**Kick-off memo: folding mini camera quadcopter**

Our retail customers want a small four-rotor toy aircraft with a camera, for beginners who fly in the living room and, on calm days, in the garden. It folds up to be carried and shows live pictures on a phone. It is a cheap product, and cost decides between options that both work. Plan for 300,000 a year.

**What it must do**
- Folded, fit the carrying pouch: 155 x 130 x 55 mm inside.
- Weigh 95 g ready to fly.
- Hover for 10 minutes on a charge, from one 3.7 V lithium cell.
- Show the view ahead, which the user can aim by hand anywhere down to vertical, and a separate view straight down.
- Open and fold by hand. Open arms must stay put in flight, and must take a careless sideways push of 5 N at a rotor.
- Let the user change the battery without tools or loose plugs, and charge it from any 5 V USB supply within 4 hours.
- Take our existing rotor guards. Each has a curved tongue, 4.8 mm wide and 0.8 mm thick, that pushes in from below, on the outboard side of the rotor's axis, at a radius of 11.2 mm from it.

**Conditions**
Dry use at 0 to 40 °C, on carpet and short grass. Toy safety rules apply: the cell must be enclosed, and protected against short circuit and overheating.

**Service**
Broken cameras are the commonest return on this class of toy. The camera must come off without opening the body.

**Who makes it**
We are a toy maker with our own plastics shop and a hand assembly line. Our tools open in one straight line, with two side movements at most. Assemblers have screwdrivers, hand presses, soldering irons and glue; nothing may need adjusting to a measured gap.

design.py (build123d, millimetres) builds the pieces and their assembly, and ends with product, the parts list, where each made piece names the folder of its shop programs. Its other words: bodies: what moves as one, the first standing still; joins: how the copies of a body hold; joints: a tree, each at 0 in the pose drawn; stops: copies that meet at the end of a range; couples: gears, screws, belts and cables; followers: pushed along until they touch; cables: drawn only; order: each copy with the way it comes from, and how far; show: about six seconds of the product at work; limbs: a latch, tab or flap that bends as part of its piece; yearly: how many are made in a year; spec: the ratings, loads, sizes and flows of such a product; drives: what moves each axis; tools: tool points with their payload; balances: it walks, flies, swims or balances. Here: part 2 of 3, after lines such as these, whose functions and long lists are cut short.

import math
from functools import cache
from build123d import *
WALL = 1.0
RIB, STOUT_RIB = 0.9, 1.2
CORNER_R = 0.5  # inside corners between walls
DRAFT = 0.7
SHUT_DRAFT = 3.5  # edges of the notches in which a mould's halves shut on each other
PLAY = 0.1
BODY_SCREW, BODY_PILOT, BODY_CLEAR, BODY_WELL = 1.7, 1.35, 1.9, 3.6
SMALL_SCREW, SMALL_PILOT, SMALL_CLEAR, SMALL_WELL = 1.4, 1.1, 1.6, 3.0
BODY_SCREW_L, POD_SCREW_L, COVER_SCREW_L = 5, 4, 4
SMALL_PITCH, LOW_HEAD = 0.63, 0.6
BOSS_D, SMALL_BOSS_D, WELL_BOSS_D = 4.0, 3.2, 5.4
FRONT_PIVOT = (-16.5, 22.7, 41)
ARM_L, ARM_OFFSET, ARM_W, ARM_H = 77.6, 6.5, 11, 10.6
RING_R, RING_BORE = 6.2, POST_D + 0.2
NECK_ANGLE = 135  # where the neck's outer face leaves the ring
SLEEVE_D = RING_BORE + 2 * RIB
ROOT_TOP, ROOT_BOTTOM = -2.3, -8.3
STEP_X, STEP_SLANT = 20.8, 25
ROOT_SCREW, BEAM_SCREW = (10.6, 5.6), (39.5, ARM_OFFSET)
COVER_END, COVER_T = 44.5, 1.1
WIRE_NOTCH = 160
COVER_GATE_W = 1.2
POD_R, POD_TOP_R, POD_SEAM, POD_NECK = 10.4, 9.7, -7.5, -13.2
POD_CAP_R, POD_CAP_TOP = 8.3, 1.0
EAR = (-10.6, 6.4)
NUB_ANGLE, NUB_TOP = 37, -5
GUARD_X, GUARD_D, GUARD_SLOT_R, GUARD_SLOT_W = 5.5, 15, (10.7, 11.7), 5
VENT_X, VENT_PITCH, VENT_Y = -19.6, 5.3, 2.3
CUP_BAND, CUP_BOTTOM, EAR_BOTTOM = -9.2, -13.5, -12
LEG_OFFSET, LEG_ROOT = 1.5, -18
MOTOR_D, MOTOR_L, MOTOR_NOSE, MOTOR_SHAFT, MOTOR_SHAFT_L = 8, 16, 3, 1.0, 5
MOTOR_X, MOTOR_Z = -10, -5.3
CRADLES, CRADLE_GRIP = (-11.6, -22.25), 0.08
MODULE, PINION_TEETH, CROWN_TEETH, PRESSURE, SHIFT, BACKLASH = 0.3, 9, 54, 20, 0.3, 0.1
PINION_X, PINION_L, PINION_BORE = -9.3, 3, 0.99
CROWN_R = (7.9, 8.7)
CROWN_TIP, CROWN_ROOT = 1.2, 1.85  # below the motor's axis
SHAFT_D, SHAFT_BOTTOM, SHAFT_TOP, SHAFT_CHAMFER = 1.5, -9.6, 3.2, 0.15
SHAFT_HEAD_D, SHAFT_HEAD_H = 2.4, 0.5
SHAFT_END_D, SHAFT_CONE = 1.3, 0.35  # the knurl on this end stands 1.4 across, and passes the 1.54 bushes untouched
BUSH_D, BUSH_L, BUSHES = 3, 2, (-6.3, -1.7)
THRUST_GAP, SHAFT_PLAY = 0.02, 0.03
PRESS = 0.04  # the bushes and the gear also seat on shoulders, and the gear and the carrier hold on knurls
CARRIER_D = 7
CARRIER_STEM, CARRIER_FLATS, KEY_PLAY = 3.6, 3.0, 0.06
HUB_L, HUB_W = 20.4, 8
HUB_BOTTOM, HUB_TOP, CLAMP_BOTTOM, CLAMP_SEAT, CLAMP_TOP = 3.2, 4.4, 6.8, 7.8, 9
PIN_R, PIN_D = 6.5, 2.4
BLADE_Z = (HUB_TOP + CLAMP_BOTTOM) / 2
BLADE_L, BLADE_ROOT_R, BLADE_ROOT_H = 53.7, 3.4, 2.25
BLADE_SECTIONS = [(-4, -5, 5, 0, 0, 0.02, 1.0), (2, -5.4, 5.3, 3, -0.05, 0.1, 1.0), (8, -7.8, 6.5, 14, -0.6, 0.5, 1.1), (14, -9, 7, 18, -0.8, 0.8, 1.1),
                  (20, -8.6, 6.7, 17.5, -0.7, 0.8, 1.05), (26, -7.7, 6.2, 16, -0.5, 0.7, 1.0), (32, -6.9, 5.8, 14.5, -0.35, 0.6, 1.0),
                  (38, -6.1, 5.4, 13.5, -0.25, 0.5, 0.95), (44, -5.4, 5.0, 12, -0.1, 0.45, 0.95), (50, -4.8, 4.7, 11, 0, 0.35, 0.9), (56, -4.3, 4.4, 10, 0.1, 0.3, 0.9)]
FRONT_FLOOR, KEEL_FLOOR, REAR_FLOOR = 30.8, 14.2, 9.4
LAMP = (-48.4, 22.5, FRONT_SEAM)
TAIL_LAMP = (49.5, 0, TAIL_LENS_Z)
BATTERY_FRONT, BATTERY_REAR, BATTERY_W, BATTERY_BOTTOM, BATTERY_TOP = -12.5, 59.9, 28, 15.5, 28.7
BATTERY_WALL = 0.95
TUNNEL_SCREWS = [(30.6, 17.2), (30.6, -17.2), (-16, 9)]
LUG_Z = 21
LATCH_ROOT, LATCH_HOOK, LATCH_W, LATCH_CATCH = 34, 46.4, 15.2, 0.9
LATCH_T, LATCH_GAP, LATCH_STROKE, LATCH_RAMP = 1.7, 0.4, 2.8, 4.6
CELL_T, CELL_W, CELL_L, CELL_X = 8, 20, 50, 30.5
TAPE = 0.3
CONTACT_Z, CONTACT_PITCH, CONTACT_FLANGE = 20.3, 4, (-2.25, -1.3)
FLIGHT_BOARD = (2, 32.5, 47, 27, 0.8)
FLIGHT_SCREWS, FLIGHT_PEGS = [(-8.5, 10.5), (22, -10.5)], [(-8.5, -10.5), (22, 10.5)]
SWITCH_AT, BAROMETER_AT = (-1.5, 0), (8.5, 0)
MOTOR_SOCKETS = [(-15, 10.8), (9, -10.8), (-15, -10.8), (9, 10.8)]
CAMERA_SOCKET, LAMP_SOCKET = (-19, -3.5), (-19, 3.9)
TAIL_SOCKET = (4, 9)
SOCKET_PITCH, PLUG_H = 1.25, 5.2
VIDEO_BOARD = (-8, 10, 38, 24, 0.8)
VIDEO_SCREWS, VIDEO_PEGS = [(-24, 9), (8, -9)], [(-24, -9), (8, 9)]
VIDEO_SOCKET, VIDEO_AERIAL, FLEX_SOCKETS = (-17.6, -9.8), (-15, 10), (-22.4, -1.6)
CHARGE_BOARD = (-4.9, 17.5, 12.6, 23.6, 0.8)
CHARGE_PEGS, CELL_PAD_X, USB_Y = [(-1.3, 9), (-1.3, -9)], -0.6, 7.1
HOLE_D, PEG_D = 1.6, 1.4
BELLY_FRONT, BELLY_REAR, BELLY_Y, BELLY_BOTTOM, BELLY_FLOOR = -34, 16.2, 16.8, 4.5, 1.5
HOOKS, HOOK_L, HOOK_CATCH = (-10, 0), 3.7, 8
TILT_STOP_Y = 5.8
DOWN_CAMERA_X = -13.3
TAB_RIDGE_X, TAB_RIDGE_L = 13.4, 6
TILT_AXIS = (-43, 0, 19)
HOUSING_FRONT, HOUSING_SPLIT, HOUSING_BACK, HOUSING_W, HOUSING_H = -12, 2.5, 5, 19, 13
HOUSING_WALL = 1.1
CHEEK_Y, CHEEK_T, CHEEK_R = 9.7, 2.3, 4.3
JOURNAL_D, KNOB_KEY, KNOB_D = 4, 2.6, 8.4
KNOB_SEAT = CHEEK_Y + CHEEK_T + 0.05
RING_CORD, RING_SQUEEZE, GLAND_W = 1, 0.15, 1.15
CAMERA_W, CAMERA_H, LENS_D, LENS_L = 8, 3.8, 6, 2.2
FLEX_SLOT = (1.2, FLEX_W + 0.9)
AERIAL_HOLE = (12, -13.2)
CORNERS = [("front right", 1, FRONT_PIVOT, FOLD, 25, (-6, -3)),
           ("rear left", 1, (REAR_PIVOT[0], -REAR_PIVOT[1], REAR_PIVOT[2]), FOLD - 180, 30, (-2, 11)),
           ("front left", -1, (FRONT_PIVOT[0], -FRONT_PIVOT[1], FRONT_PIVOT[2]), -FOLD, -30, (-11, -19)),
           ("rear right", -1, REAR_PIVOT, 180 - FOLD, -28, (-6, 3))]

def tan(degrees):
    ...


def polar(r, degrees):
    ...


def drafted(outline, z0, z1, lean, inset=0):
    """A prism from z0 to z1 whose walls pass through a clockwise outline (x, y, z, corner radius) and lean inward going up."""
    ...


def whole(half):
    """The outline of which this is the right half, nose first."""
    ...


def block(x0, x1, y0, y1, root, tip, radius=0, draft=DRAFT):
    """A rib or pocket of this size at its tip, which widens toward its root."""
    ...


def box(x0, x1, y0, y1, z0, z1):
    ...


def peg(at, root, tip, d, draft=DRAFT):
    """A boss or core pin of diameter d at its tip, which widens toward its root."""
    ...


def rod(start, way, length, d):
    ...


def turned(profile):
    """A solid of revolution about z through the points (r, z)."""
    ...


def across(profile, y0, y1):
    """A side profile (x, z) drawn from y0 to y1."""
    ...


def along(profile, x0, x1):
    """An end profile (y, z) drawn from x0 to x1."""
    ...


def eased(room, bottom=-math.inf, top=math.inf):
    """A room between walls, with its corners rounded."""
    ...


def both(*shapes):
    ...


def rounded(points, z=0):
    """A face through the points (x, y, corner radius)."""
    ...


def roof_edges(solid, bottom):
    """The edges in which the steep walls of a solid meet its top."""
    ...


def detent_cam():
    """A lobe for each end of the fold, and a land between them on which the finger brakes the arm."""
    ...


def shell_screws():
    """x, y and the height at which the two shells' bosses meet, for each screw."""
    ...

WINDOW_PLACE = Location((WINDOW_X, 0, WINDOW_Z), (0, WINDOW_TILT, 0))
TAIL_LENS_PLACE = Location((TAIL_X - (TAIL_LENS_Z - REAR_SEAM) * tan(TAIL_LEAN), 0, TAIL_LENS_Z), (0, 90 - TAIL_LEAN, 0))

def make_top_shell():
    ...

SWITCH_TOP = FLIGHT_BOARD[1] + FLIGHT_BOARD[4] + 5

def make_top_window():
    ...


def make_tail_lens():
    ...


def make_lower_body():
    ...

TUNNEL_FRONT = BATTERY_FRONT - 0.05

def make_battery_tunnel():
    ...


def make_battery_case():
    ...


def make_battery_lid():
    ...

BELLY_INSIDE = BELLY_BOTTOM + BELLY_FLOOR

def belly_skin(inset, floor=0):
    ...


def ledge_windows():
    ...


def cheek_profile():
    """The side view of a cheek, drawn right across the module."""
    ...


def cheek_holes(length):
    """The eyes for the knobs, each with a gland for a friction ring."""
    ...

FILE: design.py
def tab_slits():
    """Two slits that leave a thumb tab in the rear wall; it carries no catch."""
    return both(block(BELLY_REAR - 2.4, BELLY_REAR + 1, 4.5, 5.5, KEEL_FLOOR + 1, BELLY_INSIDE + 0.8))


def make_belly_cover():
    with BuildPart() as cover:
        add(belly_skin(0))
        chamfer(cover.faces().sort_by(Axis.Z)[0].edges(), 0.6)
        add(both(cheek_profile() & block(-50, -20, CHEEK_Y + 0.15, CHEEK_Y + CHEEK_T - 0.15, 25, 5, draft=0.6)))
        # Two ribs that stop the camera at both ends of its tilt
        stop = [(TILT_AXIS[0] + HOUSING_H / 2, KEEL_FLOOR), (BELLY_FRONT + 0.5, KEEL_FLOOR), (BELLY_FRONT + 3, 8.5), (TILT_AXIS[0] + HOUSING_H / 2, 12.5)]
        add(both(across(stop, TILT_STOP_Y, TILT_STOP_Y + STOUT_RIB)))
        add(eased(belly_skin(WALL, BELLY_FLOOR), top=KEEL_FLOOR + 5), mode=Mode.SUBTRACT)
        add(cheek_holes(3), mode=Mode.SUBTRACT)
        # Six flutes, and the bezel of the downward camera
        with BuildSketch(Plane.XY.offset(BELLY_BOTTOM)):
            with Locations((-6.7, 0)):
                with GridLocations(0, 2.7, 1, 6):
                    SlotOverall(38, 1.7)
            with Locations((DOWN_CAMERA_X, 0)):
                Circle(5.3, mode=Mode.SUBTRACT)
        extrude(amount=0.5, mode=Mode.SUBTRACT)
        add(peg((DOWN_CAMERA_X, 0), BELLY_BOTTOM, BELLY_BOTTOM - 0.9, 8.2, 20))
        add(both(peg((DOWN_CAMERA_X, 4.9), BELLY_BOTTOM + 0.6, BELLY_BOTTOM - 0.6, 1.6, 10)))
        # The ridge that a thumb finds the rear tab by
        add(block(TAB_RIDGE_X - 0.45, TAB_RIDGE_X + 0.45, -TAB_RIDGE_L / 2, TAB_RIDGE_L / 2, BELLY_BOTTOM + 0.3, BELLY_BOTTOM - 0.6, 0.4, draft=10))
        # The camera's flared pocket, the board's posts and the ledges for the hooks
        add(block(DOWN_CAMERA_X - 5.3, DOWN_CAMERA_X + 5.3, -5.3, 5.3, BELLY_INSIDE, BELLY_INSIDE + 2))
        add(block(DOWN_CAMERA_X - 4.15, DOWN_CAMERA_X + 4.15, -4.15, 4.15, BELLY_INSIDE + 3, BELLY_INSIDE, draft=8), mode=Mode.SUBTRACT)
        add([peg(at, BELLY_INSIDE, VIDEO_BOARD[1], SMALL_BOSS_D) for at in VIDEO_SCREWS] + [peg(at, BELLY_INSIDE, VIDEO_BOARD[1], 2.4) for at in VIDEO_PEGS])
        add([peg(at, VIDEO_BOARD[1], VIDEO_BOARD[1] + 2, PEG_D - 0.2, 2) for at in VIDEO_PEGS])
        add([peg(at, VIDEO_BOARD[1], VIDEO_BOARD[1] - POD_SCREW_L, SMALL_PILOT - 0.04, 0.5) for at in VIDEO_SCREWS], mode=Mode.SUBTRACT)
        ledge = [(14.6, HOOK_CATCH), (14.6, HOOK_CATCH + 0.6), (15.8, HOOK_CATCH + 2), (15.8, BELLY_INSIDE - 0.3), (15.2, BELLY_INSIDE - 0.3), (15.2, HOOK_CATCH)]
        add(both(*(along(ledge, x - 2.5, x + 2.5) for x in HOOKS)))
        add(both(*(block(x + side * 2.7 - WALL / 2, x + side * 2.7 + WALL / 2, 13.4, 15.7, BELLY_INSIDE - 0.3, HOOK_CATCH + 2) for x in HOOKS for side in (1, -1))))
        add(ledge_windows(), mode=Mode.SUBTRACT)
        with BuildSketch(Plane.XY.offset(BELLY_BOTTOM - 1)):
            with Locations((DOWN_CAMERA_X, 0)):
                Circle(LENS_D / 2 + PLAY)
            with Locations((-8.6, 0)):
                with GridLocations(7.4, 23.6, 4, 2):
                    SlotOverall(4.8, 1.2)
            with Locations(*((x, side * 6.75) for x in (-19, -7.4, -0.6, 6.2) for side in (1, -1))):
                SlotOverall(4.6, 1.1)
            with Locations(AERIAL_HOLE, (AERIAL_HOLE[0], -AERIAL_HOLE[1])):
                Circle(0.8)
        extrude(amount=1 + BELLY_FLOOR, mode=Mode.SUBTRACT)
        add(tab_slits(), mode=Mode.SUBTRACT)
    return cover.part


# The camera housing is built along z, which is the line of sight; x is up
HOUSING_PLACE = Location(TILT_AXIS, (0, -90, 0))


def housing_skin(inset):
    return block(-HOUSING_H / 2 + 0.2 + inset, HOUSING_H / 2 - 0.2 - inset, -HOUSING_W / 2 + 0.2 + inset, HOUSING_W / 2 - 0.2 - inset, -HOUSING_SPLIT - 9 * inset, -HOUSING_FRONT - inset, 2.5 - inset)


def key_holes(length):
    half = KNOB_KEY / 2 + KEY_PLAY
    return both(box(-half, half, HOUSING_W / 2 - 2.4, HOUSING_W / 2 - 2.4 + length, -half, half))


def make_camera_housing():
    with BuildPart() as housing:
        add(housing_skin(0))
        fillet(housing.faces().sort_by(Axis.Z)[-1].edges(), 1.6)
        room = housing_skin(HOUSING_WALL)
        add(room.fillet(0.6, room.faces().sort_by(Axis.Z)[-1].edges()), mode=Mode.SUBTRACT)
        face = -HOUSING_FRONT
        add(peg((0, 0), face, face + 0.6, 8, 20))
        add(peg((0, 0), face + 1, face - 2, LENS_D + 2 * PLAY, 0), mode=Mode.SUBTRACT)
        # Ribs beside the camera, and pads for the knobs' keys
        add(both(block(-3, 3, CAMERA_W / 2 + PLAY, CAMERA_W / 2 + PLAY + STOUT_RIB, face - 0.5, face - WALL - 2.5)))
        add(both(block(-2.3, 2.3, HOUSING_W / 2 - 2, HOUSING_W / 2 - 0.8, face - 0.8, -HOUSING_SPLIT + 0.2)))
        add(key_holes(3), mode=Mode.SUBTRACT)
    return housing.part


def make_camera_back():
    with BuildPart() as back:
        with BuildSketch(Plane.XY.offset(-HOUSING_SPLIT)):
            RectangleRounded(HOUSING_H, HOUSING_W, 2.5)
        extrude(amount=HOUSING_SPLIT - HOUSING_BACK)
        fillet(back.faces().sort_by(Axis.Z)[0].edges(), 2.3)
        with BuildSketch(Plane.XY.offset(-HOUSING_SPLIT)):
            RectangleRounded(HOUSING_H - 2 * WALL - 0.2, HOUSING_W - 2 * WALL - 0.2, 1.5)
        extrude(amount=WALL - HOUSING_BACK + HOUSING_SPLIT, taper=25, mode=Mode.SUBTRACT)
        # Two tongues that locate it in the housing, the stop lugs and the slot for the flex
        inner = HOUSING_H / 2 - HOUSING_WALL - PLAY
        add([box(x, x + STOUT_RIB, -5, 5, -HOUSING_BACK + 0.9, -HOUSING_SPLIT + 1.2) for x in (inner - STOUT_RIB, -inner)])
        lug = KEEL_FLOOR - TILT_AXIS[2]
        add(both(box(lug, lug + 2.4, TILT_STOP_Y - 0.1, TILT_STOP_Y + 1.3, -HOUSING_BACK - 2.9, -HOUSING_BACK + 0.5)))
        with BuildSketch(Plane.XY.offset(-HOUSING_BACK)):
            RectangleRounded(*FLEX_SLOT, 0.3)
        extrude(amount=HOUSING_BACK, mode=Mode.SUBTRACT)
    return back.part


def make_camera_knob():
    """A ribbed knob whose journal carries a friction ring and whose square end is cemented into the housing."""
    with BuildPart() as knob:
        add(peg((0, 0), 0, 1.2, 6, 0))
        with BuildSketch(Plane.XY.offset(1.2)):
            Circle(KNOB_D / 2)
            with PolarLocations(KNOB_D / 2 + 0.3, 14):
                Circle(0.6, mode=Mode.SUBTRACT)
        extrude(amount=2)
        add(peg((0, 0), 3.2, 3.8, 5, 60))
        # Grooves across its face
        with BuildSketch(Plane.XY.offset(3.4)):
            with GridLocations(1.7, 0, 3, 1):
                Rectangle(0.6, KNOB_D)
        extrude(amount=1, mode=Mode.SUBTRACT)
        shoulder = HOUSING_W / 2 - KNOB_SEAT
        add(turned([(0, 0), (JOURNAL_D / 2, 0), (JOURNAL_D / 2, shoulder + 0.3), (JOURNAL_D / 2 - 0.15, shoulder), (0, shoulder)]))
        with BuildSketch(Plane.XY.offset(shoulder)):
            Rectangle(KNOB_KEY, KNOB_KEY)
        extrude(amount=-2.2)
        chamfer(knob.faces().sort_by(Axis.Z)[0].edges(), 0.3)
    return knob.part


# ---------------------------------------------------------------- arms

POD = Location((ARM_L, ARM_OFFSET, 0))


def arm_plan(grow, z):
    """The plan of beam, neck and ring, grown by so much."""
    r, outer, inner = RING_R + grow, ARM_OFFSET + ARM_W / 2 + grow, ARM_OFFSET - ARM_W / 2 - grow
    a, b = polar(r, NECK_ANGLE), polar(r, -40)
    beam = rounded([(*a, 0), (a[0] + outer - a[1], outer, 3 + grow), (ARM_L, outer, 0), (ARM_L, inner, 0), (b[0] + (inner - b[1]) * tan(40), inner, 4 - grow), (*b, 0)], z)
    sides = [e for e in beam.edges() if e.center().length > math.hypot(1, z)]
    return Wire([*sides, Edge.make_three_point_arc((*a, z), (*polar(r, 227.5), z), (*b, z))])


def arm_prism(inset, bottom=-ARM_H - 1):
    """Beam, neck and ring up to the arm's top, with their draft."""
    face = Face(arm_plan(-bottom * tan(DRAFT) - inset, bottom).mirror(Plane.XY.offset(bottom)))
    return Solid.extrude_taper(face, (0, 0, -bottom), DRAFT)


def slanted(profile):
    """A side profile, measured from the step, drawn across the arm at the step's slant."""
    return across([(x * math.cos(math.radians(STEP_SLANT)), z) for x, z in profile], -70, 70).moved(Location((STEP_X, ARM_OFFSET, 0), (0, 0, STEP_SLANT)))


def under_arm_top(inset):
    return slanted([(-70, -40), (-70, ROOT_TOP - inset), (-4.8 + 0.2 * inset, ROOT_TOP - inset), (-1.3 + 0.5 * inset, -1.3 - inset), (0.5 * inset, -inset), (110, -inset), (110, -40)])


def under_arm_bottom(lift=0):
    return slanted([(-70, -40), (-70, ROOT_BOTTOM + lift), (-3.5 + 0.3 * lift, ROOT_BOTTOM + lift), (0.5 + 0.3 * lift, lift - ARM_H), (110, lift - ARM_H), (110, -40)])


def under_pod_seam():
    return across([(POD_NECK - 0.2, -40), (POD_NECK - 0.2, -ARM_H), (POD_NECK, POD_SEAM), (45, POD_SEAM), (45, -40)], -50, 50).moved(POD)


def pod_skin(inset):
    slope = (POD_R - POD_TOP_R) / (0.3 - POD_SEAM)
    return turned([(0, POD_SEAM - 1), (POD_R + slope - inset, POD_SEAM - 1), (POD_TOP_R + slope * inset - inset, 0.3 - inset), (0, 0.3 - inset)]).moved(POD)


def vents(z, length, width):
    with BuildSketch(Plane.XY.offset(z)) as sketch:
        with Locations((VENT_X, 0)):
            with GridLocations(VENT_PITCH, 2 * VENT_Y, 3, 2):
                Ellipse(length / 2, width / 2)
    return sketch.sketch


def motor_seat():
    """The split seat that the ear screws draw shut on the motor's can."""
    return rod((MOTOR_X, 0, MOTOR_Z), (-1, 0, 0), MOTOR_L, MOTOR_D - CRADLE_GRIP)


def wire_notch():
    return block(RING_R - 1.6, RING_R + 1, -0.9, 0.9, -14, ROOT_TOP - 1.6, draft=SHUT_DRAFT).rotate(Axis.Z, WIRE_NOTCH)


def upper_bush_seat():
    return turned([(0, BUSHES[1]), (BUSH_D / 2 - 0.02, BUSHES[1]), (BUSH_D / 2 - 0.02, -0.1), (BUSH_D / 2 + 0.3, 0.2), (CARRIER_D / 2 + 0.3, 0.2), (CARRIER_D / 2 + 0.4, 2), (0, 2)]).moved(POD)


def cover_seats():
    """Each screw of the undercover: x, y and the height of the arm's underside there."""
    return [(*ROOT_SCREW, ROOT_BOTTOM), (*BEAM_SCREW, -ARM_H)]


COVER_WELL = LOW_HEAD + PLAY


@cache
def make_arm_a():
    with BuildPart() as arm:
        add(arm_prism(0))
        fillet(arm.faces().sort_by(Axis.Z)[-1].edges(), 0.4)
        add(under_arm_top(0), mode=Mode.INTERSECT)
        pod = pod_skin(0)
        add(pod.fillet(0.5, pod.edges().filter_by(GeomType.CIRCLE).sort_by(Axis.Z)[-1:]))
        cap = peg((ARM_L, ARM_OFFSET), 0, POD_CAP_TOP, 2 * POD_CAP_R - 0.2, 6)
        add(cap.fillet(0.4, cap.edges().filter_by(GeomType.CIRCLE).sort_by(Axis.Z)[-1:]))
        # Two screw ears, a nub on each side of the guard's socket, and the pip on the cap
        for at, top in ((EAR, -2.2), ((EAR[0], -EAR[1]), -2.2), *((polar(POD_R - 0.6, side * NUB_ANGLE), NUB_TOP) for side in (1, -1))):
            ear = peg(at, POD_SEAM, top, 3.3, 2)
            add(ear.fillet(1.3, ear.edges().filter_by(GeomType.CIRCLE).sort_by(Axis.Z)[-1:]).moved(POD))
        add(peg((-6.3, 0), 0.5, POD_CAP_TOP + 0.3, 0.9, 10).moved(POD))
        add(detent_cam())
        channel = (arm_prism(WALL, -ARM_H - 2) & under_arm_top(WALL)).solid()
        add([channel.fillet(CORNER_R, roof_edges(channel, ROOT_TOP - 2 * WALL)), eased(pod_skin(WALL), POD_SEAM)], mode=Mode.SUBTRACT)
        add([under_arm_bottom(), under_pod_seam(), wire_notch()], mode=Mode.SUBTRACT)
        add(turned([(4.8, -1), (7.3, -1), (7.1, 0), (5, 0)]).moved(POD), mode=Mode.SUBTRACT)
        # The sleeve on the post, and the bosses for the undercover
        add(peg((0, 0), ROOT_TOP - 0.5, ROOT_BOTTOM, SLEEVE_D))
        add(turned([(0, 0), (RING_BORE / 2, 0), (RING_BORE / 2, ROOT_TOP), (RING_BORE / 2 + 0.06, ROOT_BOTTOM + 0.3), (RING_BORE / 2 + 0.35, ROOT_BOTTOM), (0, ROOT_BOTTOM)]), mode=Mode.SUBTRACT)
        for (x, y, z), top in zip(cover_seats(), (ROOT_TOP, 0)):
            add(peg((x, y), top - 0.5, z + COVER_WELL + COVER_T, SMALL_BOSS_D))
            add(peg((x, y), z, z + COVER_WELL + COVER_SCREW_L + 0.5, SMALL_PILOT - 0.04, 0.5), mode=Mode.SUBTRACT)
        with BuildSketch(Plane.XY.offset(ROOT_TOP - WALL - CORNER_R)):
            with PolarLocations(4.6, 3, 45):
                Circle(0.6)
        extrude(amount=2, mode=Mode.SUBTRACT)
        # The bearing boss with a seat for a bush at each end
        low = BUSHES[0]
        add(peg((0, 0), -0.3, low + 0.3, 5).moved(POD))
        add(upper_bush_seat(), mode=Mode.SUBTRACT)
        add(turned([(0, low), (BUSH_D / 2 + 0.3, low + 0.25), (BUSH_D / 2 - 0.02, low + 0.6), (BUSH_D / 2 - 0.02, low + BUSH_L), (1.1, low + BUSH_L), (1.1, 0), (0, 0)]).moved(POD), mode=Mode.SUBTRACT)
        # The motor's cradles, and its stops at both ends
        half = ARM_W / 2 - 0.5
        ribs = [block(x - RIB / 2, x + RIB / 2, -half, half, -0.5, MOTOR_Z).cut(motor_seat()) for x in CRADLES]
        ribs.append(block(MOTOR_X + 0.05, MOTOR_X + 0.05 + RIB, -half, half, -0.5, MOTOR_Z).cut(rod((-15, 0, MOTOR_Z), (1, 0, 0), 9, 4.2)))
        ribs.append(block(MOTOR_X - MOTOR_L - 0.05 - RIB, MOTOR_X - MOTOR_L - 0.05, -half, half, -0.5, MOTOR_Z + 2))
        add([rib.moved(POD) for rib in ribs])
        add([peg((EAR[0], side * EAR[1]), POD_SEAM, POD_SEAM + POD_SCREW_L - WALL + 0.6, SMALL_PILOT - 0.04, 0.5).moved(POD) for side in (1, -1)], mode=Mode.SUBTRACT)
        extrude(vents(-WALL, 2.9, 2.1).moved(POD), amount=2, mode=Mode.SUBTRACT)
    return arm.part


def make_arm_b():
    with BuildPart() as arm:
        add(make_arm_a().mirror(Plane.XZ))
    return arm.part


def cover_wells():
    return [peg(at, at[2] - 1, at[2] + COVER_WELL, SMALL_WELL) for at in cover_seats()]


COVER_GATE = (WALL - RING_R, (RING_R - WALL) * tan(180 - WIRE_NOTCH))


@cache
def make_arm_cover_a():
    with BuildPart() as cover:
        extrude(Face(arm_plan(-WALL, -ARM_H)), amount=5, dir=(0, 0, 1))
        # A pad for the gate, whose stub stands free in the arm's wire notch
        add(box(0, WALL, -COVER_GATE_W / 2, COVER_GATE_W / 2, -ARM_H, 0).moved(Location((*COVER_GATE, 0))))
        add(under_arm_bottom(COVER_T), mode=Mode.INTERSECT)
        add([under_arm_bottom(), box(COVER_END, 90, -9, 20, -20, 0), peg((0, 0), 0, -20, SLEEVE_D + 0.3, 0)], mode=Mode.SUBTRACT)
        add([peg(at, at[2] + 0.5, at[2] + COVER_WELL + COVER_T, SMALL_WELL + 2 * RIB) for at in cover_seats()])
        add([*cover_wells(), *(peg(at, at[2], at[2] + 3, SMALL_CLEAR, 0) for at in cover_seats())], mode=Mode.SUBTRACT)
    return cover.part


def make_arm_cover_b():
    with BuildPart() as cover:
        add(make_arm_cover_a().mirror(Plane.XZ))
    return cover.part


TONGUE_X = COVER_END + PLAY - ARM_L


def cup_skin(inset, leg):
    """The bowl under the pod as a solid, with the leg that the front pair have."""
    top, base, r = POD_SEAM + 9 * inset, CUP_BOTTOM + 1.2 * inset, POD_R - inset
    bowl = turned([(0, top), (r, top), (r, CUP_BAND), (r - 0.12 * (CUP_BAND - base), base), (0, base)])
    bowl = bowl.fillet(2.6 - inset, bowl.edges().filter_by(GeomType.CIRCLE).sort_by(Axis.Z)[:1])
    neck = drafted(whole([(POD_NECK + 0.05 - 9 * inset, ARM_W / 2 + 0.1, POD_SEAM, 0), (-5, ARM_W / 2 + 0.1, POD_SEAM, 0)]), inset - ARM_H, top, [-DRAFT, -DRAFT, -DRAFT, 2], inset)
    if not leg:
        return bowl.fuse(neck).solid()
    floor = -FRONT_PIVOT[2]
    rings = [(CUP_BOTTOM + 1.6 + 0.5 * inset, 0, 8.2, 8.2), (CUP_BOTTOM - 1.2 + 0.6 * inset, 0.7, 5.4, 6.6), (LEG_ROOT + 0.4 * inset, LEG_OFFSET, 3.5, 5.2), (floor + 1.5 * inset, LEG_OFFSET, 2.1 + 0.05 * inset, 3.7 + 0.05 * inset)]
    stem = Solid.make_loft([Wire.make_ellipse(b - inset + 0.01, a - inset, Plane((x, 0, z), x_dir=(0, 1, 0), z_dir=(0, 0, 1))) for z, x, a, b in rings], ruled=True)
    if not inset:
        stem = stem.fillet(1.2, stem.edges().sort_by(Axis.Z)[:1])
    return bowl.fuse(neck, stem).solid()


def ear_wells():
    return both(peg(EAR, EAR_BOTTOM - 3, POD_SEAM - WALL, SMALL_WELL - 0.1))


def guard_slot():
    inner, outer = (peg((0, 0), 0, -20, 2 * r, 0) for r in GUARD_SLOT_R)
    return outer.cut(inner) & box(0, 20, -GUARD_SLOT_W / 2, GUARD_SLOT_W / 2, -20, 0)


def cup(leg):
    with BuildPart() as part:
        add(cup_skin(0, leg))
        # The socket that a propeller guard plugs into
        socket = peg((GUARD_X, 0), CUP_BAND + 0.5, POD_SEAM - 4, GUARD_D, 1)
        add(socket.fillet(0.5, socket.edges().filter_by(GeomType.CIRCLE)).cut(guard_slot()))
        add(cup_skin(WALL, leg), mode=Mode.SUBTRACT)
        add(both(peg(EAR, POD_SEAM, EAR_BOTTOM, SMALL_WELL + 2 * RIB)))
        add([*ear_wells(), *both(peg(EAR, POD_SEAM + 1, POD_SEAM - 2, SMALL_CLEAR, 0))], mode=Mode.SUBTRACT)
        # The vented tongue under the motor; the undercover holds its lip
        half = ARM_W / 2 - WALL
        add(box(TONGUE_X, POD_NECK + 1, -half, half, -ARM_H, WALL - ARM_H))
        add([box(TONGUE_X + x, TONGUE_X + 1.2, -2, 2, z - ARM_H, COVER_T + STOUT_RIB - ARM_H) for x, z in ((-1.6, COVER_T), (0, WALL))])
        add([block(x - STOUT_RIB / 2, x + STOUT_RIB / 2, -4.3, 4.3, 0.5 - ARM_H, POD_SEAM).cut(motor_seat()) for x in CRADLES])
        extrude(vents(-ARM_H, 1.9, 1.4), amount=WALL, mode=Mode.SUBTRACT)
    return part.part


def make_leg_cup():
    return cup(True)


def make_motor_cup():
    return cup(False)


# ---------------------------------------------------------------- drive and propeller

BASE_R = MODULE * PINION_TEETH / 2 * math.cos(math.radians(PRESSURE))
RATIO = CROWN_TEETH / PINION_TEETH


def pinion_half_tooth(r):
    """Half the angle of a pinion's involute tooth at radius r, in radians."""
    roll = math.acos(min(BASE_R / r, 1))
    return (math.pi / 2 + 2 * SHIFT * tan(PRESSURE)) / PINION_TEETH + tan(PRESSURE) - math.radians(PRESSURE) - math.tan(roll) + roll


def make_pinion():
    pitch_r = MODULE * PINION_TEETH / 2
    root, tip = pitch_r - (1.25 - SHIFT) * MODULE, pitch_r + (0.9 + SHIFT) * MODULE
    with BuildPart() as pinion:
        with BuildSketch():
            with BuildLine():
                for k in range(PINION_TEETH):
                    mid = 360 * k / PINION_TEETH
                    rise, fall = ([polar(r, mid + side * math.degrees(pinion_half_tooth(r))) for r in (root, BASE_R, (BASE_R + tip) / 2, tip)] for side in (-1, 1))
                    for flank in (rise, fall):
                        Line(*flank[:2])
                        ThreePointArc(*flank[1:])
                    Line(rise[-1], fall[-1])
                    Line(fall[0], polar(root, mid + 360 / PINION_TEETH - math.degrees(pinion_half_tooth(root))))
            make_face()
            Circle(PINION_BORE / 2, mode=Mode.SUBTRACT)
        extrude(amount=PINION_L)
    return pinion.part


def crown_section(r):
    """A crown tooth at radius r: the rack that the pinion rolls on there."""
    rolling = r / RATIO
    flank = math.tan(math.acos(BASE_R / rolling))
    half = math.pi * r / CROWN_TEETH - rolling * pinion_half_tooth(rolling) - BACKLASH / 2
    return Wire.make_polygon([(r, side * (half + (depth - rolling) * flank), MOTOR_Z - depth) for side, depth in ((-1, CROWN_ROOT), (-1, CROWN_TIP), (1, CROWN_TIP), (1, CROWN_ROOT))])


CROWN_FACE = MOTOR_Z - CROWN_ROOT


def make_crown_gear():
    with BuildPart() as gear:
        top, bore = BUSHES[0] - THRUST_GAP, SHAFT_D / 2 - PRESS / 2
        add(turned([(bore, top - 0.3), (bore + 0.2, top), (1.75, top), (1.8, CROWN_FACE), (CROWN_R[1] + 0.1, CROWN_FACE), (CROWN_R[1] + 0.1, CROWN_FACE - WALL),
                    (1.8, CROWN_FACE - WALL), (1.75, SHAFT_BOTTOM), (bore + 0.2, SHAFT_BOTTOM), (bore, SHAFT_BOTTOM + 0.3)]))
        with PolarLocations(0, CROWN_TEETH, 180 / CROWN_TEETH):
            add(Solid.make_loft([crown_section(r) for r in CROWN_R], ruled=True))
        with BuildSketch(Plane.XY.offset(CROWN_FACE)):
            with PolarLocations(4.8, 5):
                Circle(1.7)
        extrude(amount=-WALL, mode=Mode.SUBTRACT)
    return gear.part


JOURNAL_TOP = BUSHES[1] + BUSH_L
CARRIER_BOTTOM = JOURNAL_TOP + SHAFT_PLAY


def shaft_profile():
    """Radius and height along the rotor shaft: head, journal, and the thinner end for the carrier."""
    head, r, end, c, bottom = SHAFT_HEAD_D / 2, SHAFT_D / 2, SHAFT_END_D / 2, SHAFT_CHAMFER, SHAFT_BOTTOM - SHAFT_HEAD_H
    return [(0, bottom), (head - c, bottom), (head, bottom + c), (head, SHAFT_BOTTOM), (r, SHAFT_BOTTOM), (r, JOURNAL_TOP),
            (end, JOURNAL_TOP + SHAFT_CONE), (end, SHAFT_TOP - c), (end - c, SHAFT_TOP), (0, SHAFT_TOP)]


def make_rotor_shaft():
    """Knurled at the head for the gear, and on the thin end for the carrier; the knurls are drawn smooth."""
    with BuildPart() as shaft:
        with BuildSketch(Plane.XZ):
            Polygon(*shaft_profile(), align=None)
        revolve(axis=Axis.Z)
    return shaft.part


def hub_key(grow, z):
    with BuildSketch(Plane.XY.offset(z)) as key:
        Circle(CARRIER_STEM / 2 + grow)
        Rectangle(CARRIER_FLATS + 2 * grow, 2 * CARRIER_STEM, mode=Mode.INTERSECT)
    return key.sketch

def make_hub_carrier():
    """Its flats key the plate and the clamp, so no torque passes through the screw, whose formed thread locks itself."""
    with BuildPart() as carrier:
        add(peg((0, 0), CARRIER_BOTTOM, HUB_BOTTOM, CARRIER_D, 0))
        extrude(hub_key(0, HUB_BOTTOM), amount=HUB_TOP - HUB_BOTTOM)
        extrude(hub_key(0, HUB_TOP), amount=CLAMP_BOTTOM - PLAY - HUB_TOP, taper=3)
        bore = SHAFT_END_D / 2 - PRESS / 2
        add(turned([(0, CARRIER_BOTTOM), (bore + 0.3, CARRIER_BOTTOM), (bore, CARRIER_BOTTOM + 0.6), (bore, SHAFT_TOP), (0, SHAFT_TOP)]), mode=Mode.SUBTRACT)
        add(peg((0, 0), CLAMP_BOTTOM, SHAFT_TOP, SMALL_PILOT - 0.04, 0.5), mode=Mode.SUBTRACT)
        # It is cored from below, and its skirt ends short of the face that runs on the bush
        skirt = CARRIER_BOTTOM + 0.2
        add(turned([(1.65, CARRIER_BOTTOM), (CARRIER_D, CARRIER_BOTTOM), (CARRIER_D, skirt), (2.65, skirt), (2.65, HUB_BOTTOM - WALL), (1.65, HUB_BOTTOM - WALL)]), mode=Mode.SUBTRACT)
    return carrier.part


PINS = [(PIN_R, 0), (-PIN_R, 0)]


def make_hub_plate():
    with BuildPart() as plate:
        with BuildSketch(Plane.XY.offset(HUB_BOTTOM)):
            SlotOverall(HUB_L, HUB_W)
        extrude(amount=HUB_TOP - HUB_BOTTOM)
        fillet(plate.faces().sort_by(Axis.Z)[0].edges(), 0.4)
        add([peg(at, HUB_TOP, CLAMP_BOTTOM + 0.5, PIN_D, 0) for at in PINS])
        chamfer(plate.edges().group_by(Axis.Z)[-1], 0.3)
        extrude(hub_key(KEY_PLAY, HUB_BOTTOM), amount=2, mode=Mode.SUBTRACT)
    return plate.part


def make_blade_clamp():
    with BuildPart() as clamp:
        with BuildSketch(Plane.XY.offset(CLAMP_BOTTOM)):
            SlotOverall(HUB_L, HUB_W)
        extrude(amount=CLAMP_TOP - CLAMP_BOTTOM)
        fillet(clamp.faces().sort_by(Axis.Z)[-1].edges(), 0.6)
        # Six pockets leave the rim, the ribs and the screw's collar
        with BuildSketch(Plane.XY.offset(CLAMP_TOP)):
            SlotOverall(HUB_L - 2 * RIB, HUB_W - 2 * RIB)
            Rectangle(HUB_L, RIB, mode=Mode.SUBTRACT)
            with GridLocations(11.6, 0, 2, 1):
                Rectangle(RIB, HUB_W, mode=Mode.SUBTRACT)
            Circle(2.3, mode=Mode.SUBTRACT)
        extrude(amount=-0.7, mode=Mode.SUBTRACT)
        add(peg((0, 0), CLAMP_BOTTOM, HUB_TOP, 5.6, 0))
        extrude(hub_key(KEY_PLAY, HUB_TOP), amount=CLAMP_BOTTOM - HUB_TOP, mode=Mode.SUBTRACT)
        add([peg((0, 0), CLAMP_BOTTOM, CLAMP_SEAT, SMALL_CLEAR, 0), peg((0, 0), CLAMP_TOP, CLAMP_SEAT, SMALL_WELL, 0)], mode=Mode.SUBTRACT)
        add([peg(at, CLAMP_BOTTOM, CLAMP_BOTTOM + 0.65, PIN_D + 2 * KEY_PLAY, 0) for at in PINS], mode=Mode.SUBTRACT)
    return clamp.part


def camber_line(section, side):
    """Trailing edge, middle and leading edge of a section's upper (1), mean (0) or lower (-1) line."""
    x, trailing, leading, pitch, z, camber, thick = section
    ys = (trailing, (trailing + leading) / 2, leading)
    return [(x, y, z + y * tan(pitch) + rise + side * t / 2) for y, rise, t in zip(ys, (-camber / 2, camber / 2, -camber / 2), (0.6, thick, 0.7))]


@cache
def make_blade_a():
    """The blade of the two rotors that turn anticlockwise."""
    with BuildPart() as blade:
        sections = []
        for section in BLADE_SECTIONS:
            upper, lower = camber_line(section, 1), camber_line(section, -1)
            sections.append(Wire([Edge.make_bezier(*bowed(upper)), Edge.make_line(upper[2], lower[2]), Edge.make_bezier(*bowed(lower[::-1])), Edge.make_line(lower[0], upper[0])]))
        add(Solid.make_loft(sections))
        plan = rounded([(0.8, -3.1, 0), (12.5, -8.5, 12), (BLADE_L, -3.4, 2.6), (BLADE_L, 3.6, 2.6), (10.5, 6.3, 10), (0.8, 3.0, 0)], -8)
        extrude(plan, amount=16, dir=(0, 0, 1), mode=Mode.INTERSECT)
        with BuildSketch(Plane.XY.offset(-BLADE_ROOT_H / 2)):
            Circle(BLADE_ROOT_R)
            add(Face(Wire([Edge.make_three_point_arc((0, -3.3), (4.5, -3.0), (8, -1.6)), Edge.make_three_point_arc((8, -1.6), (9, 0), (8, 1.6)),
                           Edge.make_three_point_arc((8, 1.6), (4.5, 3.0), (0, 3.3)), Edge.make_line((0, 3.3), (0, -3.3))])))
        extrude(amount=BLADE_ROOT_H)
        add(peg((0, 0), -2, 2, PIN_D + 0.2, 0), mode=Mode.SUBTRACT)
    return blade.part


def bowed(line):
    """The control points of the parabola through three points."""
    a, mid, b = map(Vector, line)
    return a, mid * 2 - (a + b) / 2, b


def make_blade_b():
    with BuildPart() as blade:
        add(make_blade_a().mirror(Plane.XZ))
    return blade.part


# ---------------------------------------------------------------- boards

def bare_board(board, holes):
    """A board about the aircraft's own x and y, its underside at z = 0."""
    x, _, length, width, thick = board
    with BuildPart() as part:
        with BuildSketch():
            with Locations((x, 0)):
                RectangleRounded(length, width, 1)
            with Locations(*holes):
                Circle(HOLE_D / 2, mode=Mode.SUBTRACT)
        extrude(amount=thick)
    return part.part


def make_flight_board():
    return bare_board(FLIGHT_BOARD, FLIGHT_SCREWS + FLIGHT_PEGS)


def make_video_board():
    return bare_board(VIDEO_BOARD, VIDEO_SCREWS + VIDEO_PEGS)


def make_charging_board():
    return bare_board(CHARGE_BOARD, CHARGE_PEGS)


# ---------------------------------------------------------------- bought pieces

def tapping_screw(d, length, high=None):
    """A cross-recessed screw for plastics, with a pan head or a lower one."""
    r, high = 0.95 * d, high or 0.83 * d
    with BuildPart() as screw:
        add(turned([(0, -length), (0.1 * d, -length), (d / 2, 0.8 * d - length), (d / 2, 0), (r, 0), (r, 0.58 * high), (0.7 * r, high), (0, high)]))
        recess = across([(-0.62 * r, high), (-0.15 * r, high - 0.62 * d), (0.15 * r, high - 0.62 * d), (0.62 * r, high)], -0.13 * d, 0.13 * d)
        add([recess, recess.rotate(Axis.Z, 90)], mode=Mode.SUBTRACT)
    return screw.part


def make_body_screw():
    return tapping_screw(BODY_SCREW, BODY_SCREW_L)


def make_pod_screw():
    return tapping_screw(SMALL_SCREW, POD_SCREW_L)


def make_cover_screw():
    return tapping_screw(SMALL_SCREW, COVER_SCREW_L, LOW_HEAD)


def make_motor_can():
    """Front face at z = 0, shaft toward +z."""
    with BuildPart() as can:
        add(peg((0, 0), 0, -MOTOR_L, MOTOR_D, 0))
        fillet(can.edges().group_by(Axis.Z)[-1], 0.4)
        add(peg((0, 0), 0, 0.5, MOTOR_NOSE, 0))
        add([peg((0, 0), -MOTOR_L, 0.4 - MOTOR_L, MOTOR_D - 1, 0), peg((0, 0), 1, 2 - MOTOR_L, MOTOR_SHAFT + 0.06, 0)], mode=Mode.SUBTRACT)
    return can.part


def make_motor_shaft():
    """Bought with a knurl that bites into the pinion; it is drawn smooth."""
    with BuildPart() as shaft:
        add(peg((0, 0), MOTOR_SHAFT_L, 2.1 - MOTOR_L, MOTOR_SHAFT, 0))
        chamfer(shaft.edges().group_by(Axis.Z)[-1], 0.1)
    return shaft.part


def make_bush():
    with BuildPart() as bush:
        add(peg((0, 0), 0, BUSH_L, BUSH_D, 0))
        chamfer(bush.edges().filter_by(GeomType.CIRCLE), 0.15)
        add(peg((0, 0), 0, BUSH_L, SHAFT_D + 0.04, 0), mode=Mode.SUBTRACT)
    return bush.part


def make_friction_ring():
    with BuildPart() as ring:
        Torus((JOURNAL_D + RING_CORD) / 2, RING_CORD / 2)
    return ring.part


def round_led():
    """A 3 mm LED, its flange on z = 0."""
    with BuildPart() as lamp:
        add(peg((0, 0), 1, 5.2, 3, 0))
        fillet(lamp.edges().group_by(Axis.Z)[-1], 1.4)
        add([peg((0, 0), 0, 1, 3.8, 0), box(-0.25, 0.25, 1, 1.5, -4, 0), box(-0.25, 0.25, -1.5, -1, -4, 0)])
    return lamp.part


def make_nose_lamp():
    return round_led()


def make_tail_lamp():
    return round_led()


def make_switch_body():
    """A 6 x 6 x 5 surface-mount tactile switch."""
    with BuildPart() as body:
        add(box(-3, 3, -3, 3, 0, 3.5))
        add(both(box(-4.5, 4.5, 1.9, 2.6, 0, 0.3)))
        add(peg((0, 0), 4, 2.2, 3.7, 0), mode=Mode.SUBTRACT)
    return body.part


def make_switch_button():
    with BuildPart() as button:
        add(peg((0, 0), 2.7, 5, 3.5, 0))
        chamfer(button.edges().group_by(Axis.Z)[-1], 0.15)
    return button.part


def make_barometer_cap():
    with BuildPart() as cap:
        add(box(-3.5, 3.5, -3.5, 3.5, 0, 4))
        fillet(cap.edges().group_by(Axis.Z)[-1], 0.6)
        add(box(-2, 2, -2, 2, 0, 1.6), mode=Mode.SUBTRACT)
    return cap.part


def socket(pins):
    """An upright wire-to-board socket at 1.25 mm pitch, with a keyway in one wall."""
    half = (pins - 1) * SOCKET_PITCH / 2 + 1.5
    with BuildPart() as part:
        add(box(-half, half, -1.6, 1.6, 0, 4.2))
        add([box(0.5 - half, half - 0.5, -1.1, 1.1, 1.2, 5), box(-0.6, 0.6, 1, 2, 2, 5)], mode=Mode.SUBTRACT)
    return part.part


def plug(pins):
    half = (pins - 1) * SOCKET_PITCH / 2 + 1
    with BuildPart() as part:
        add([box(-half, half, -1.1 - PRESS / 2, 1.1 + PRESS / 2, 1.2, PLUG_H), box(-0.5, 0.5, 1, 1.5, 2.2, PLUG_H), box(-half - 0.4, half + 0.4, -1.1 - PRESS / 2, 1.1 + PRESS / 2, 4.4, PLUG_H)])
    return part.part


def make_two_pin_socket():
    return socket(2)


def make_two_pin_plug():
    return plug(2)


def make_three_pin_socket():
    """For the lamps, so that their plugs fit no motor's socket; the middle pin is open."""
    return socket(3)


def make_three_pin_plug():
    return plug(3)


def make_four_pin_socket():
    return socket(4)


def make_four_pin_plug():
    return plug(4)


def contact_blades():
    return both(box(-4, 5.5, CONTACT_PITCH / 2 - 0.25, CONTACT_PITCH / 2 + 0.25, -0.9, 0.9))


def make_contact_block():
    """Two plated blades in a nylon block whose flange slides up into the tunnel's guides; the keel's floor shuts it in."""
    with BuildPart() as part:
        add([box(*CONTACT_FLANGE, -5, 5, -5, 2.8), box(CONTACT_FLANGE[1], 0, -3.9, 3.9, -5, 1.7), *contact_blades()])
    return part.part


def make_contact_socket():
    with BuildPart() as part:
        add(box(0.3, 6.3, -3, 3, CHARGE_BOARD[1] + CHARGE_BOARD[4] - CONTACT_Z, 1.8))
        add(contact_blades(), mode=Mode.SUBTRACT)
    return part.part


def make_cell():
    """The pouch with its protection board under tape at the front end."""
    with BuildPart() as cell:
        add(box(4 - CELL_L / 2, CELL_L / 2, -CELL_W / 2, CELL_W / 2, -CELL_T, 0))
        fillet(cell.edges().filter_by(Axis.X), 1.8)
        add(box(-CELL_L / 2, 4 - CELL_L / 2, 1 - CELL_W / 2, CELL_W / 2 - 1, -6, -2))
    return cell.part


def make_cell_tape():
    with BuildPart() as tape:
        add(box(-15, 15, -7, 7, 0, TAPE))
    return tape.part


def camera_module():
    """Sensor and lens, looking along +z; the shoulder lies at z = 0."""
    with BuildPart() as camera:
        add([box(-CAMERA_W / 2, CAMERA_W / 2, -CAMERA_W / 2, CAMERA_W / 2, -CAMERA_H, 0), peg((0, 0), 0, LENS_L, LENS_D, 0)])
        add(turned([(0, LENS_L - 0.4), (1, LENS_L - 0.7), (2.3, LENS_L), (0, LENS_L)]), mode=Mode.SUBTRACT)
    return camera.part


def make_camera():
    return camera_module()


def make_down_camera():
    """The same body on a short flex. It is plugged in under the loose video board, and then stuck to the board by its back."""
    return camera_module()


# ---------------------------------------------------------------- places

def arm_place(corner):
    return Location(corner[2], (0, 0, corner[3]))


def pod_place(corner):
    return arm_place(corner) * Location((ARM_L, corner[1] * ARM_OFFSET, 0))


def hub_place(corner):
    return Location(pod_place(corner).position, (0, 0, corner[4]))


def blade_places(corner):
    return [hub_place(corner) * Rot(0, 0, 180 * k) * Location((PIN_R, 0, BLADE_Z), (0, 0, swing)) for k, swing in enumerate(corner[5])]


def on_board(board, at, angle=0):
    return Location((*at, board[1] + board[4]), (0, 0, angle))


UPWARD = Rot(180, 0, 0)
MOTOR_PLACE = Location((MOTOR_X, 0, MOTOR_Z), (0, 90, 0))
A_CORNERS, B_CORNERS = CORNERS[:2], CORNERS[2:]
TWO_PIN_PLACES = [on_board(FLIGHT_BOARD, at) for at in MOTOR_SOCKETS]
THREE_PIN_PLACES = [on_board(FLIGHT_BOARD, at, 90) for at in (LAMP_SOCKET, TAIL_SOCKET)]
FOUR_PIN_PLACES = [on_board(FLIGHT_BOARD, CAMERA_SOCKET, 90), on_board(VIDEO_BOARD, VIDEO_SOCKET)]
KNOB_PLACES = [Location((TILT_AXIS[0], side * KNOB_SEAT, TILT_AXIS[2]), (-90 * side, 0, 0)) for side in (1, -1)]
CONTACT_PLACE = Location((TUNNEL_FRONT, 0, CONTACT_Z))
CELL_PLACE = Location((CELL_X, 0, BATTERY_TOP - BATTERY_WALL - TAPE))

if __name__ == "__main__":
    body_screw, pod_screw, cover_screw = make_body_screw(), make_pod_screw(), make_cover_screw()
    arm_a, arm_b, cover_a, cover_b = make_arm_a(), make_arm_b(), make_arm_cover_a(), make_arm_cover_b()
    leg_cup, motor_cup, can, motor_shaft, pinion = make_leg_cup(), make_motor_cup(), make_motor_can(), make_motor_shaft(), make_pinion()
    crown, shaft, bush, carrier = make_crown_gear(), make_rotor_shaft(), make_bush(), make_hub_carrier()
    plate, clamp, blade_a, blade_b = make_hub_plate(), make_blade_clamp(), make_blade_a(), make_blade_b()
    lamp, small_socket, small_plug = make_nose_lamp(), make_two_pin_socket(), make_two_pin_plug()
    lamp_socket, lamp_plug, wide_socket, wide_plug = make_three_pin_socket(), make_three_pin_plug(), make_four_pin_socket(), make_four_pin_plug()
    camera, knob, friction_ring = make_camera(), make_camera_knob(), make_friction_ring()
    assembly = Compound(children=[
        Location() * make_lower_body(),  # Lower body-1
        Location() * make_top_shell(),  # Top shell-1
        WINDOW_PLACE * make_top_window(),  # Top window-1
        TAIL_LENS_PLACE * make_tail_lens(),  # Tail lens-1
        *[Pos(x, y, z - WALL) * UPWARD * body_screw for x, y, z in shell_screws()],  # Body screw
        *[Location((LAMP[0], side * LAMP[1], LAMP[2]), (0, -90, 0)) * lamp for side in (1, -1)],  # Nose lamp
        Location(TAIL_LAMP, (0, 90, 0)) * make_tail_lamp(),  # Tail lamp-1
        Location() * make_battery_tunnel(),  # Battery tunnel-1
        CONTACT_PLACE * make_contact_block(),  # Contact block-1
        Pos(0, 0, FLIGHT_BOARD[1]) * make_flight_board(),  # Flight board-1
        on_board(FLIGHT_BOARD, SWITCH_AT, 90) * make_switch_body(),  # Switch body-1
        on_board(FLIGHT_BOARD, SWITCH_AT, 90) * make_switch_button(),  # Switch button-1
        on_board(FLIGHT_BOARD, BAROMETER_AT) * make_barometer_cap(),  # Barometer cap-1
        *[place * small_socket for place in TWO_PIN_PLACES],  # Two-pin socket
        *[place * small_plug for place in TWO_PIN_PLACES],  # Two-pin plug
        *[place * lamp_socket for place in THREE_PIN_PLACES],  # Three-pin socket
        *[place * lamp_plug for place in THREE_PIN_PLACES],  # Three-pin plug
        *[place * wide_socket for place in FOUR_PIN_PLACES],  # Four-pin socket
        *[place * wide_plug for place in FOUR_PIN_PLACES],  # Four-pin plug
        *[arm_place(c) * arm_a for c in A_CORNERS],  # Arm A
        *[arm_place(c) * arm_b for c in B_CORNERS],  # Arm B
        *[arm_place(c) * cover_a for c in A_CORNERS],  # Arm cover A
        *[arm_place(c) * cover_b for c in B_CORNERS],  # Arm cover B
        *[pod_place(c) * leg_cup for c in CORNERS[::2]],  # Leg cup
        *[pod_place(c) * motor_cup for c in CORNERS[1::2]],  # Motor cup
        *[pod_place(c) * MOTOR_PLACE * can for c in CORNERS],  # Motor can
        *[pod_place(c) * MOTOR_PLACE * motor_shaft for c in CORNERS],  # Motor shaft
        *[pod_place(c) * MOTOR_PLACE * Pos(0, 0, PINION_X - MOTOR_X) * pinion for c in CORNERS],  # Pinion
        *[pod_place(c) * crown for c in CORNERS],  # Crown gear
        *[pod_place(c) * shaft for c in CORNERS],  # Rotor shaft
        *[pod_place(c) * Pos(0, 0, z) * bush for c in CORNERS for z in BUSHES],  # Bush
        *[hub_place(c) * carrier for c in CORNERS],  # Hub carrier
        *[hub_place(c) * plate for c in CORNERS],  # Hub plate
        *[hub_place(c) * clamp for c in CORNERS],  # Blade clamp
        *[place * blade_a for c in A_CORNERS for place in blade_places(c)],  # Blade A
        *[place * blade_b for c in B_CORNERS for place in blade_places(c)],  # Blade B
        *[hub_place(c) * Pos(0, 0, CLAMP_SEAT) * pod_screw for c in CORNERS],  # Pod screw
        *[pod_place(c) * Pos(EAR[0], side * EAR[1], POD_SEAM - WALL) * UPWARD * pod_screw for c in CORNERS for side in (1, -1)],  # Pod screw
        *[Pos(x, y, LUG_Z + STOUT_RIB) * pod_screw for x, y in TUNNEL_SCREWS],  # Pod screw
        *[on_board(FLIGHT_BOARD, at) * pod_screw for at in FLIGHT_SCREWS],  # Pod screw
        *[on_board(VIDEO_BOARD, at) * pod_screw for at in VIDEO_SCREWS],  # Pod screw
        *[arm_place(c) * Pos(x, c[1] * y, z + COVER_WELL) * UPWARD * cover_screw for c in CORNERS for x, y, z in cover_seats()],  # Cover screw
        Location() * make_belly_cover(),  # Belly cover-1
        Pos(0, 0, VIDEO_BOARD[1]) * make_video_board(),  # Video board-1
        HOUSING_PLACE * make_camera_housing(),  # Camera housing-1
        HOUSING_PLACE * make_camera_back(),  # Camera back-1
        HOUSING_PLACE * Pos(0, 0, -HOUSING_FRONT - HOUSING_WALL) * camera,  # Camera-1
        Pos(DOWN_CAMERA_X, 0, VIDEO_BOARD[1] - CAMERA_H) * UPWARD * make_down_camera(),  # Down camera-1
        *[place * knob for place in KNOB_PLACES],  # Camera knob
        *[place * Pos(0, 0, -RING_CORD / 2) * friction_ring for place in KNOB_PLACES],  # Friction ring
        Location() * make_battery_case(),  # Battery case-1
        Location() * make_battery_lid(),  # Battery lid-1
        CELL_PLACE * make_cell(),  # Cell-1
        CELL_PLACE * make_cell_tape(),  # Cell tape-1
        Pos(0, 0, CHARGE_BOARD[1]) * make_charging_board(),  # Charging board-1
        CONTACT_PLACE * make_contact_socket(),  # Contact socket-1
    ])


# ---------------------------------------------------------------- the product

def moulded(name, material="ABS", finish="#c9cbc7 plastic"):
    return {name: {"folder": name.lower().replace(" ", "_"), "material": material, "finish": finish}}


def bought(name, finish, material, grams):
    return {"bought": name, "finish": finish, "material": material, "grams": grams}


def spot(place, *at):
    return [round(v, 3) for v in (place * Pos(*at)).position]


def way(place, *toward):
    return [round(b - a, 4) for a, b in zip(place.position, (place * Pos(*toward)).position)]


def copies(name, *numbers):
    return [f"{name}-{n}" for n in numbers]


def put(names, side=None, travel=20):
    step = {"put": [names] if isinstance(names, str) else names}
    return {**step, "from": side, "travel": travel} if side else step


UP, DOWN, AFT, AHEAD, RIGHT, LEFT = [0, 0, 1], [0, 0, -1], [1, 0, 0], [-1, 0, 0], [0, 1, 0], [0, -1, 0]
MOTOR = "coreless brushed motor 8 x 16, shaft 1 knurled, 3.7 V, 58000 rpm unloaded, 0.55 mN m at 0.9 A, 0.9 mN m at 1.5 A, two clockwise with red and blue leads, two anticlockwise with white and black"
# At the rated torque a rotor turns at 5700 rpm and lifts 27 g, which is the hover; at full throttle it lifts about 35 g on 3.7 V, and 43 g, the peak, on a full cell
MOTOR_RATED, MOTOR_PEAK, GEAR_EFFICIENCY, ROTOR_RPM = 0.00055, 0.0009, 0.85, 7200
SWITCH = "tactile switch 6 x 6 x 5, surface mount, 1.6 N"
BLADE_STOPS = (-90, 105)
HUB_PARK, BLADE_PARK = 52, (104, -68)
LATCH_LIFT = 6.8  # it ends on the case's two ribs

bodies = {"frame": ["Lower body-1"],
          "camera": ["Camera housing-1", "Camera back-1", "Camera-1", *copies("Camera knob", 1, 2), *copies("Friction ring", 1, 2)],
          "battery": ["Battery case-1", "Battery lid-1", "Cell-1", "Cell tape-1", "Charging board-1", "Contact socket-1"],
          "switch button": ["Switch button-1"]}
# The plugs push in and hold by their friction bumps
joins = [["Top window-1", "Top shell-1", "glue"], ["Tail lens-1", "Top shell-1", "glue"], ["Belly cover-1", "Lower body-1", "snap"],
         ["Switch body-1", "Flight board-1", "solder"], ["Barometer cap-1", "Flight board-1", "glue"],
         ["Four-pin socket-1", "Flight board-1", "solder"], ["Four-pin socket-2", "Video board-1", "solder"], *([f"Four-pin plug-{n}", f"Four-pin socket-{n}", "press"] for n in (1, 2)),
         *([f"Two-pin socket-{n}", "Flight board-1", "solder"] for n in range(1, 5)), *([f"Two-pin plug-{n}", f"Two-pin socket-{n}", "press"] for n in range(1, 5)),
         *([f"Three-pin socket-{n}", "Flight board-1", "solder"] for n in (1, 2)), *([f"Three-pin plug-{n}", f"Three-pin socket-{n}", "press"] for n in (1, 2)),
         ["Camera-1", "Camera housing-1", "glue"], ["Down camera-1", "Video board-1", "glue"],
         ["Camera back-1", "Camera housing-1", "glue"], ["Camera knob-1", "Camera housing-1", "glue"], ["Camera knob-2", "Camera housing-1", "glue"],
         ["Battery lid-1", "Battery case-1", "snap"], ["Cell tape-1", "Battery case-1", "glue"], ["Cell-1", "Cell tape-1", "glue"], ["Contact socket-1", "Charging board-1", "solder"]]
joints = [{"name": "camera tilt", "type": "hinge", "on": "frame", "moves": "camera", "at": TILT_AXIS, "axis": [0, -1, 0], "range": [0, 90], "holds_by": ["Friction ring-1", "Belly cover-1"]},
          {"name": "battery", "type": "slide", "on": "frame", "moves": "battery", "at": [BATTERY_REAR, 0, CONTACT_Z], "axis": AFT, "range": [0, 76], "comes_out": True,
           "after": {"latch": LATCH_LIFT}, "holds_by": ["Battery lid-1", "Lower body-1"]},
          {"name": "switch", "type": "slide", "on": "frame", "moves": "switch button", "at": [*SWITCH_AT, SWITCH_TOP], "axis": DOWN, "range": [0, 0.25]}]
stops = [{"joint": "camera tilt", "at": 0, "between": ["Camera back-1", "Belly cover-1"]}, {"joint": "camera tilt", "at": 90, "between": ["Camera housing-1", "Belly cover-1"]},
         {"joint": "battery", "at": 0, "between": ["Battery case-1", "Battery tunnel-1"]}]
limbs = [{"name": "latch", "of": "Battery lid-1", "box": [[LATCH_ROOT, -LATCH_W / 2 - 0.5, 10], [58.5, LATCH_W / 2 + 0.5, BATTERY_BOTTOM + LATCH_T + 0.2]], "at": [LATCH_ROOT, 0, BATTERY_BOTTOM + WALL / 2], "axis": [0, -1, 0], "range": [0, LATCH_LIFT]}]
followers, couples, drives, cables, arm_groups, propeller_steps, parked = [], [], [], [], [], [], {}
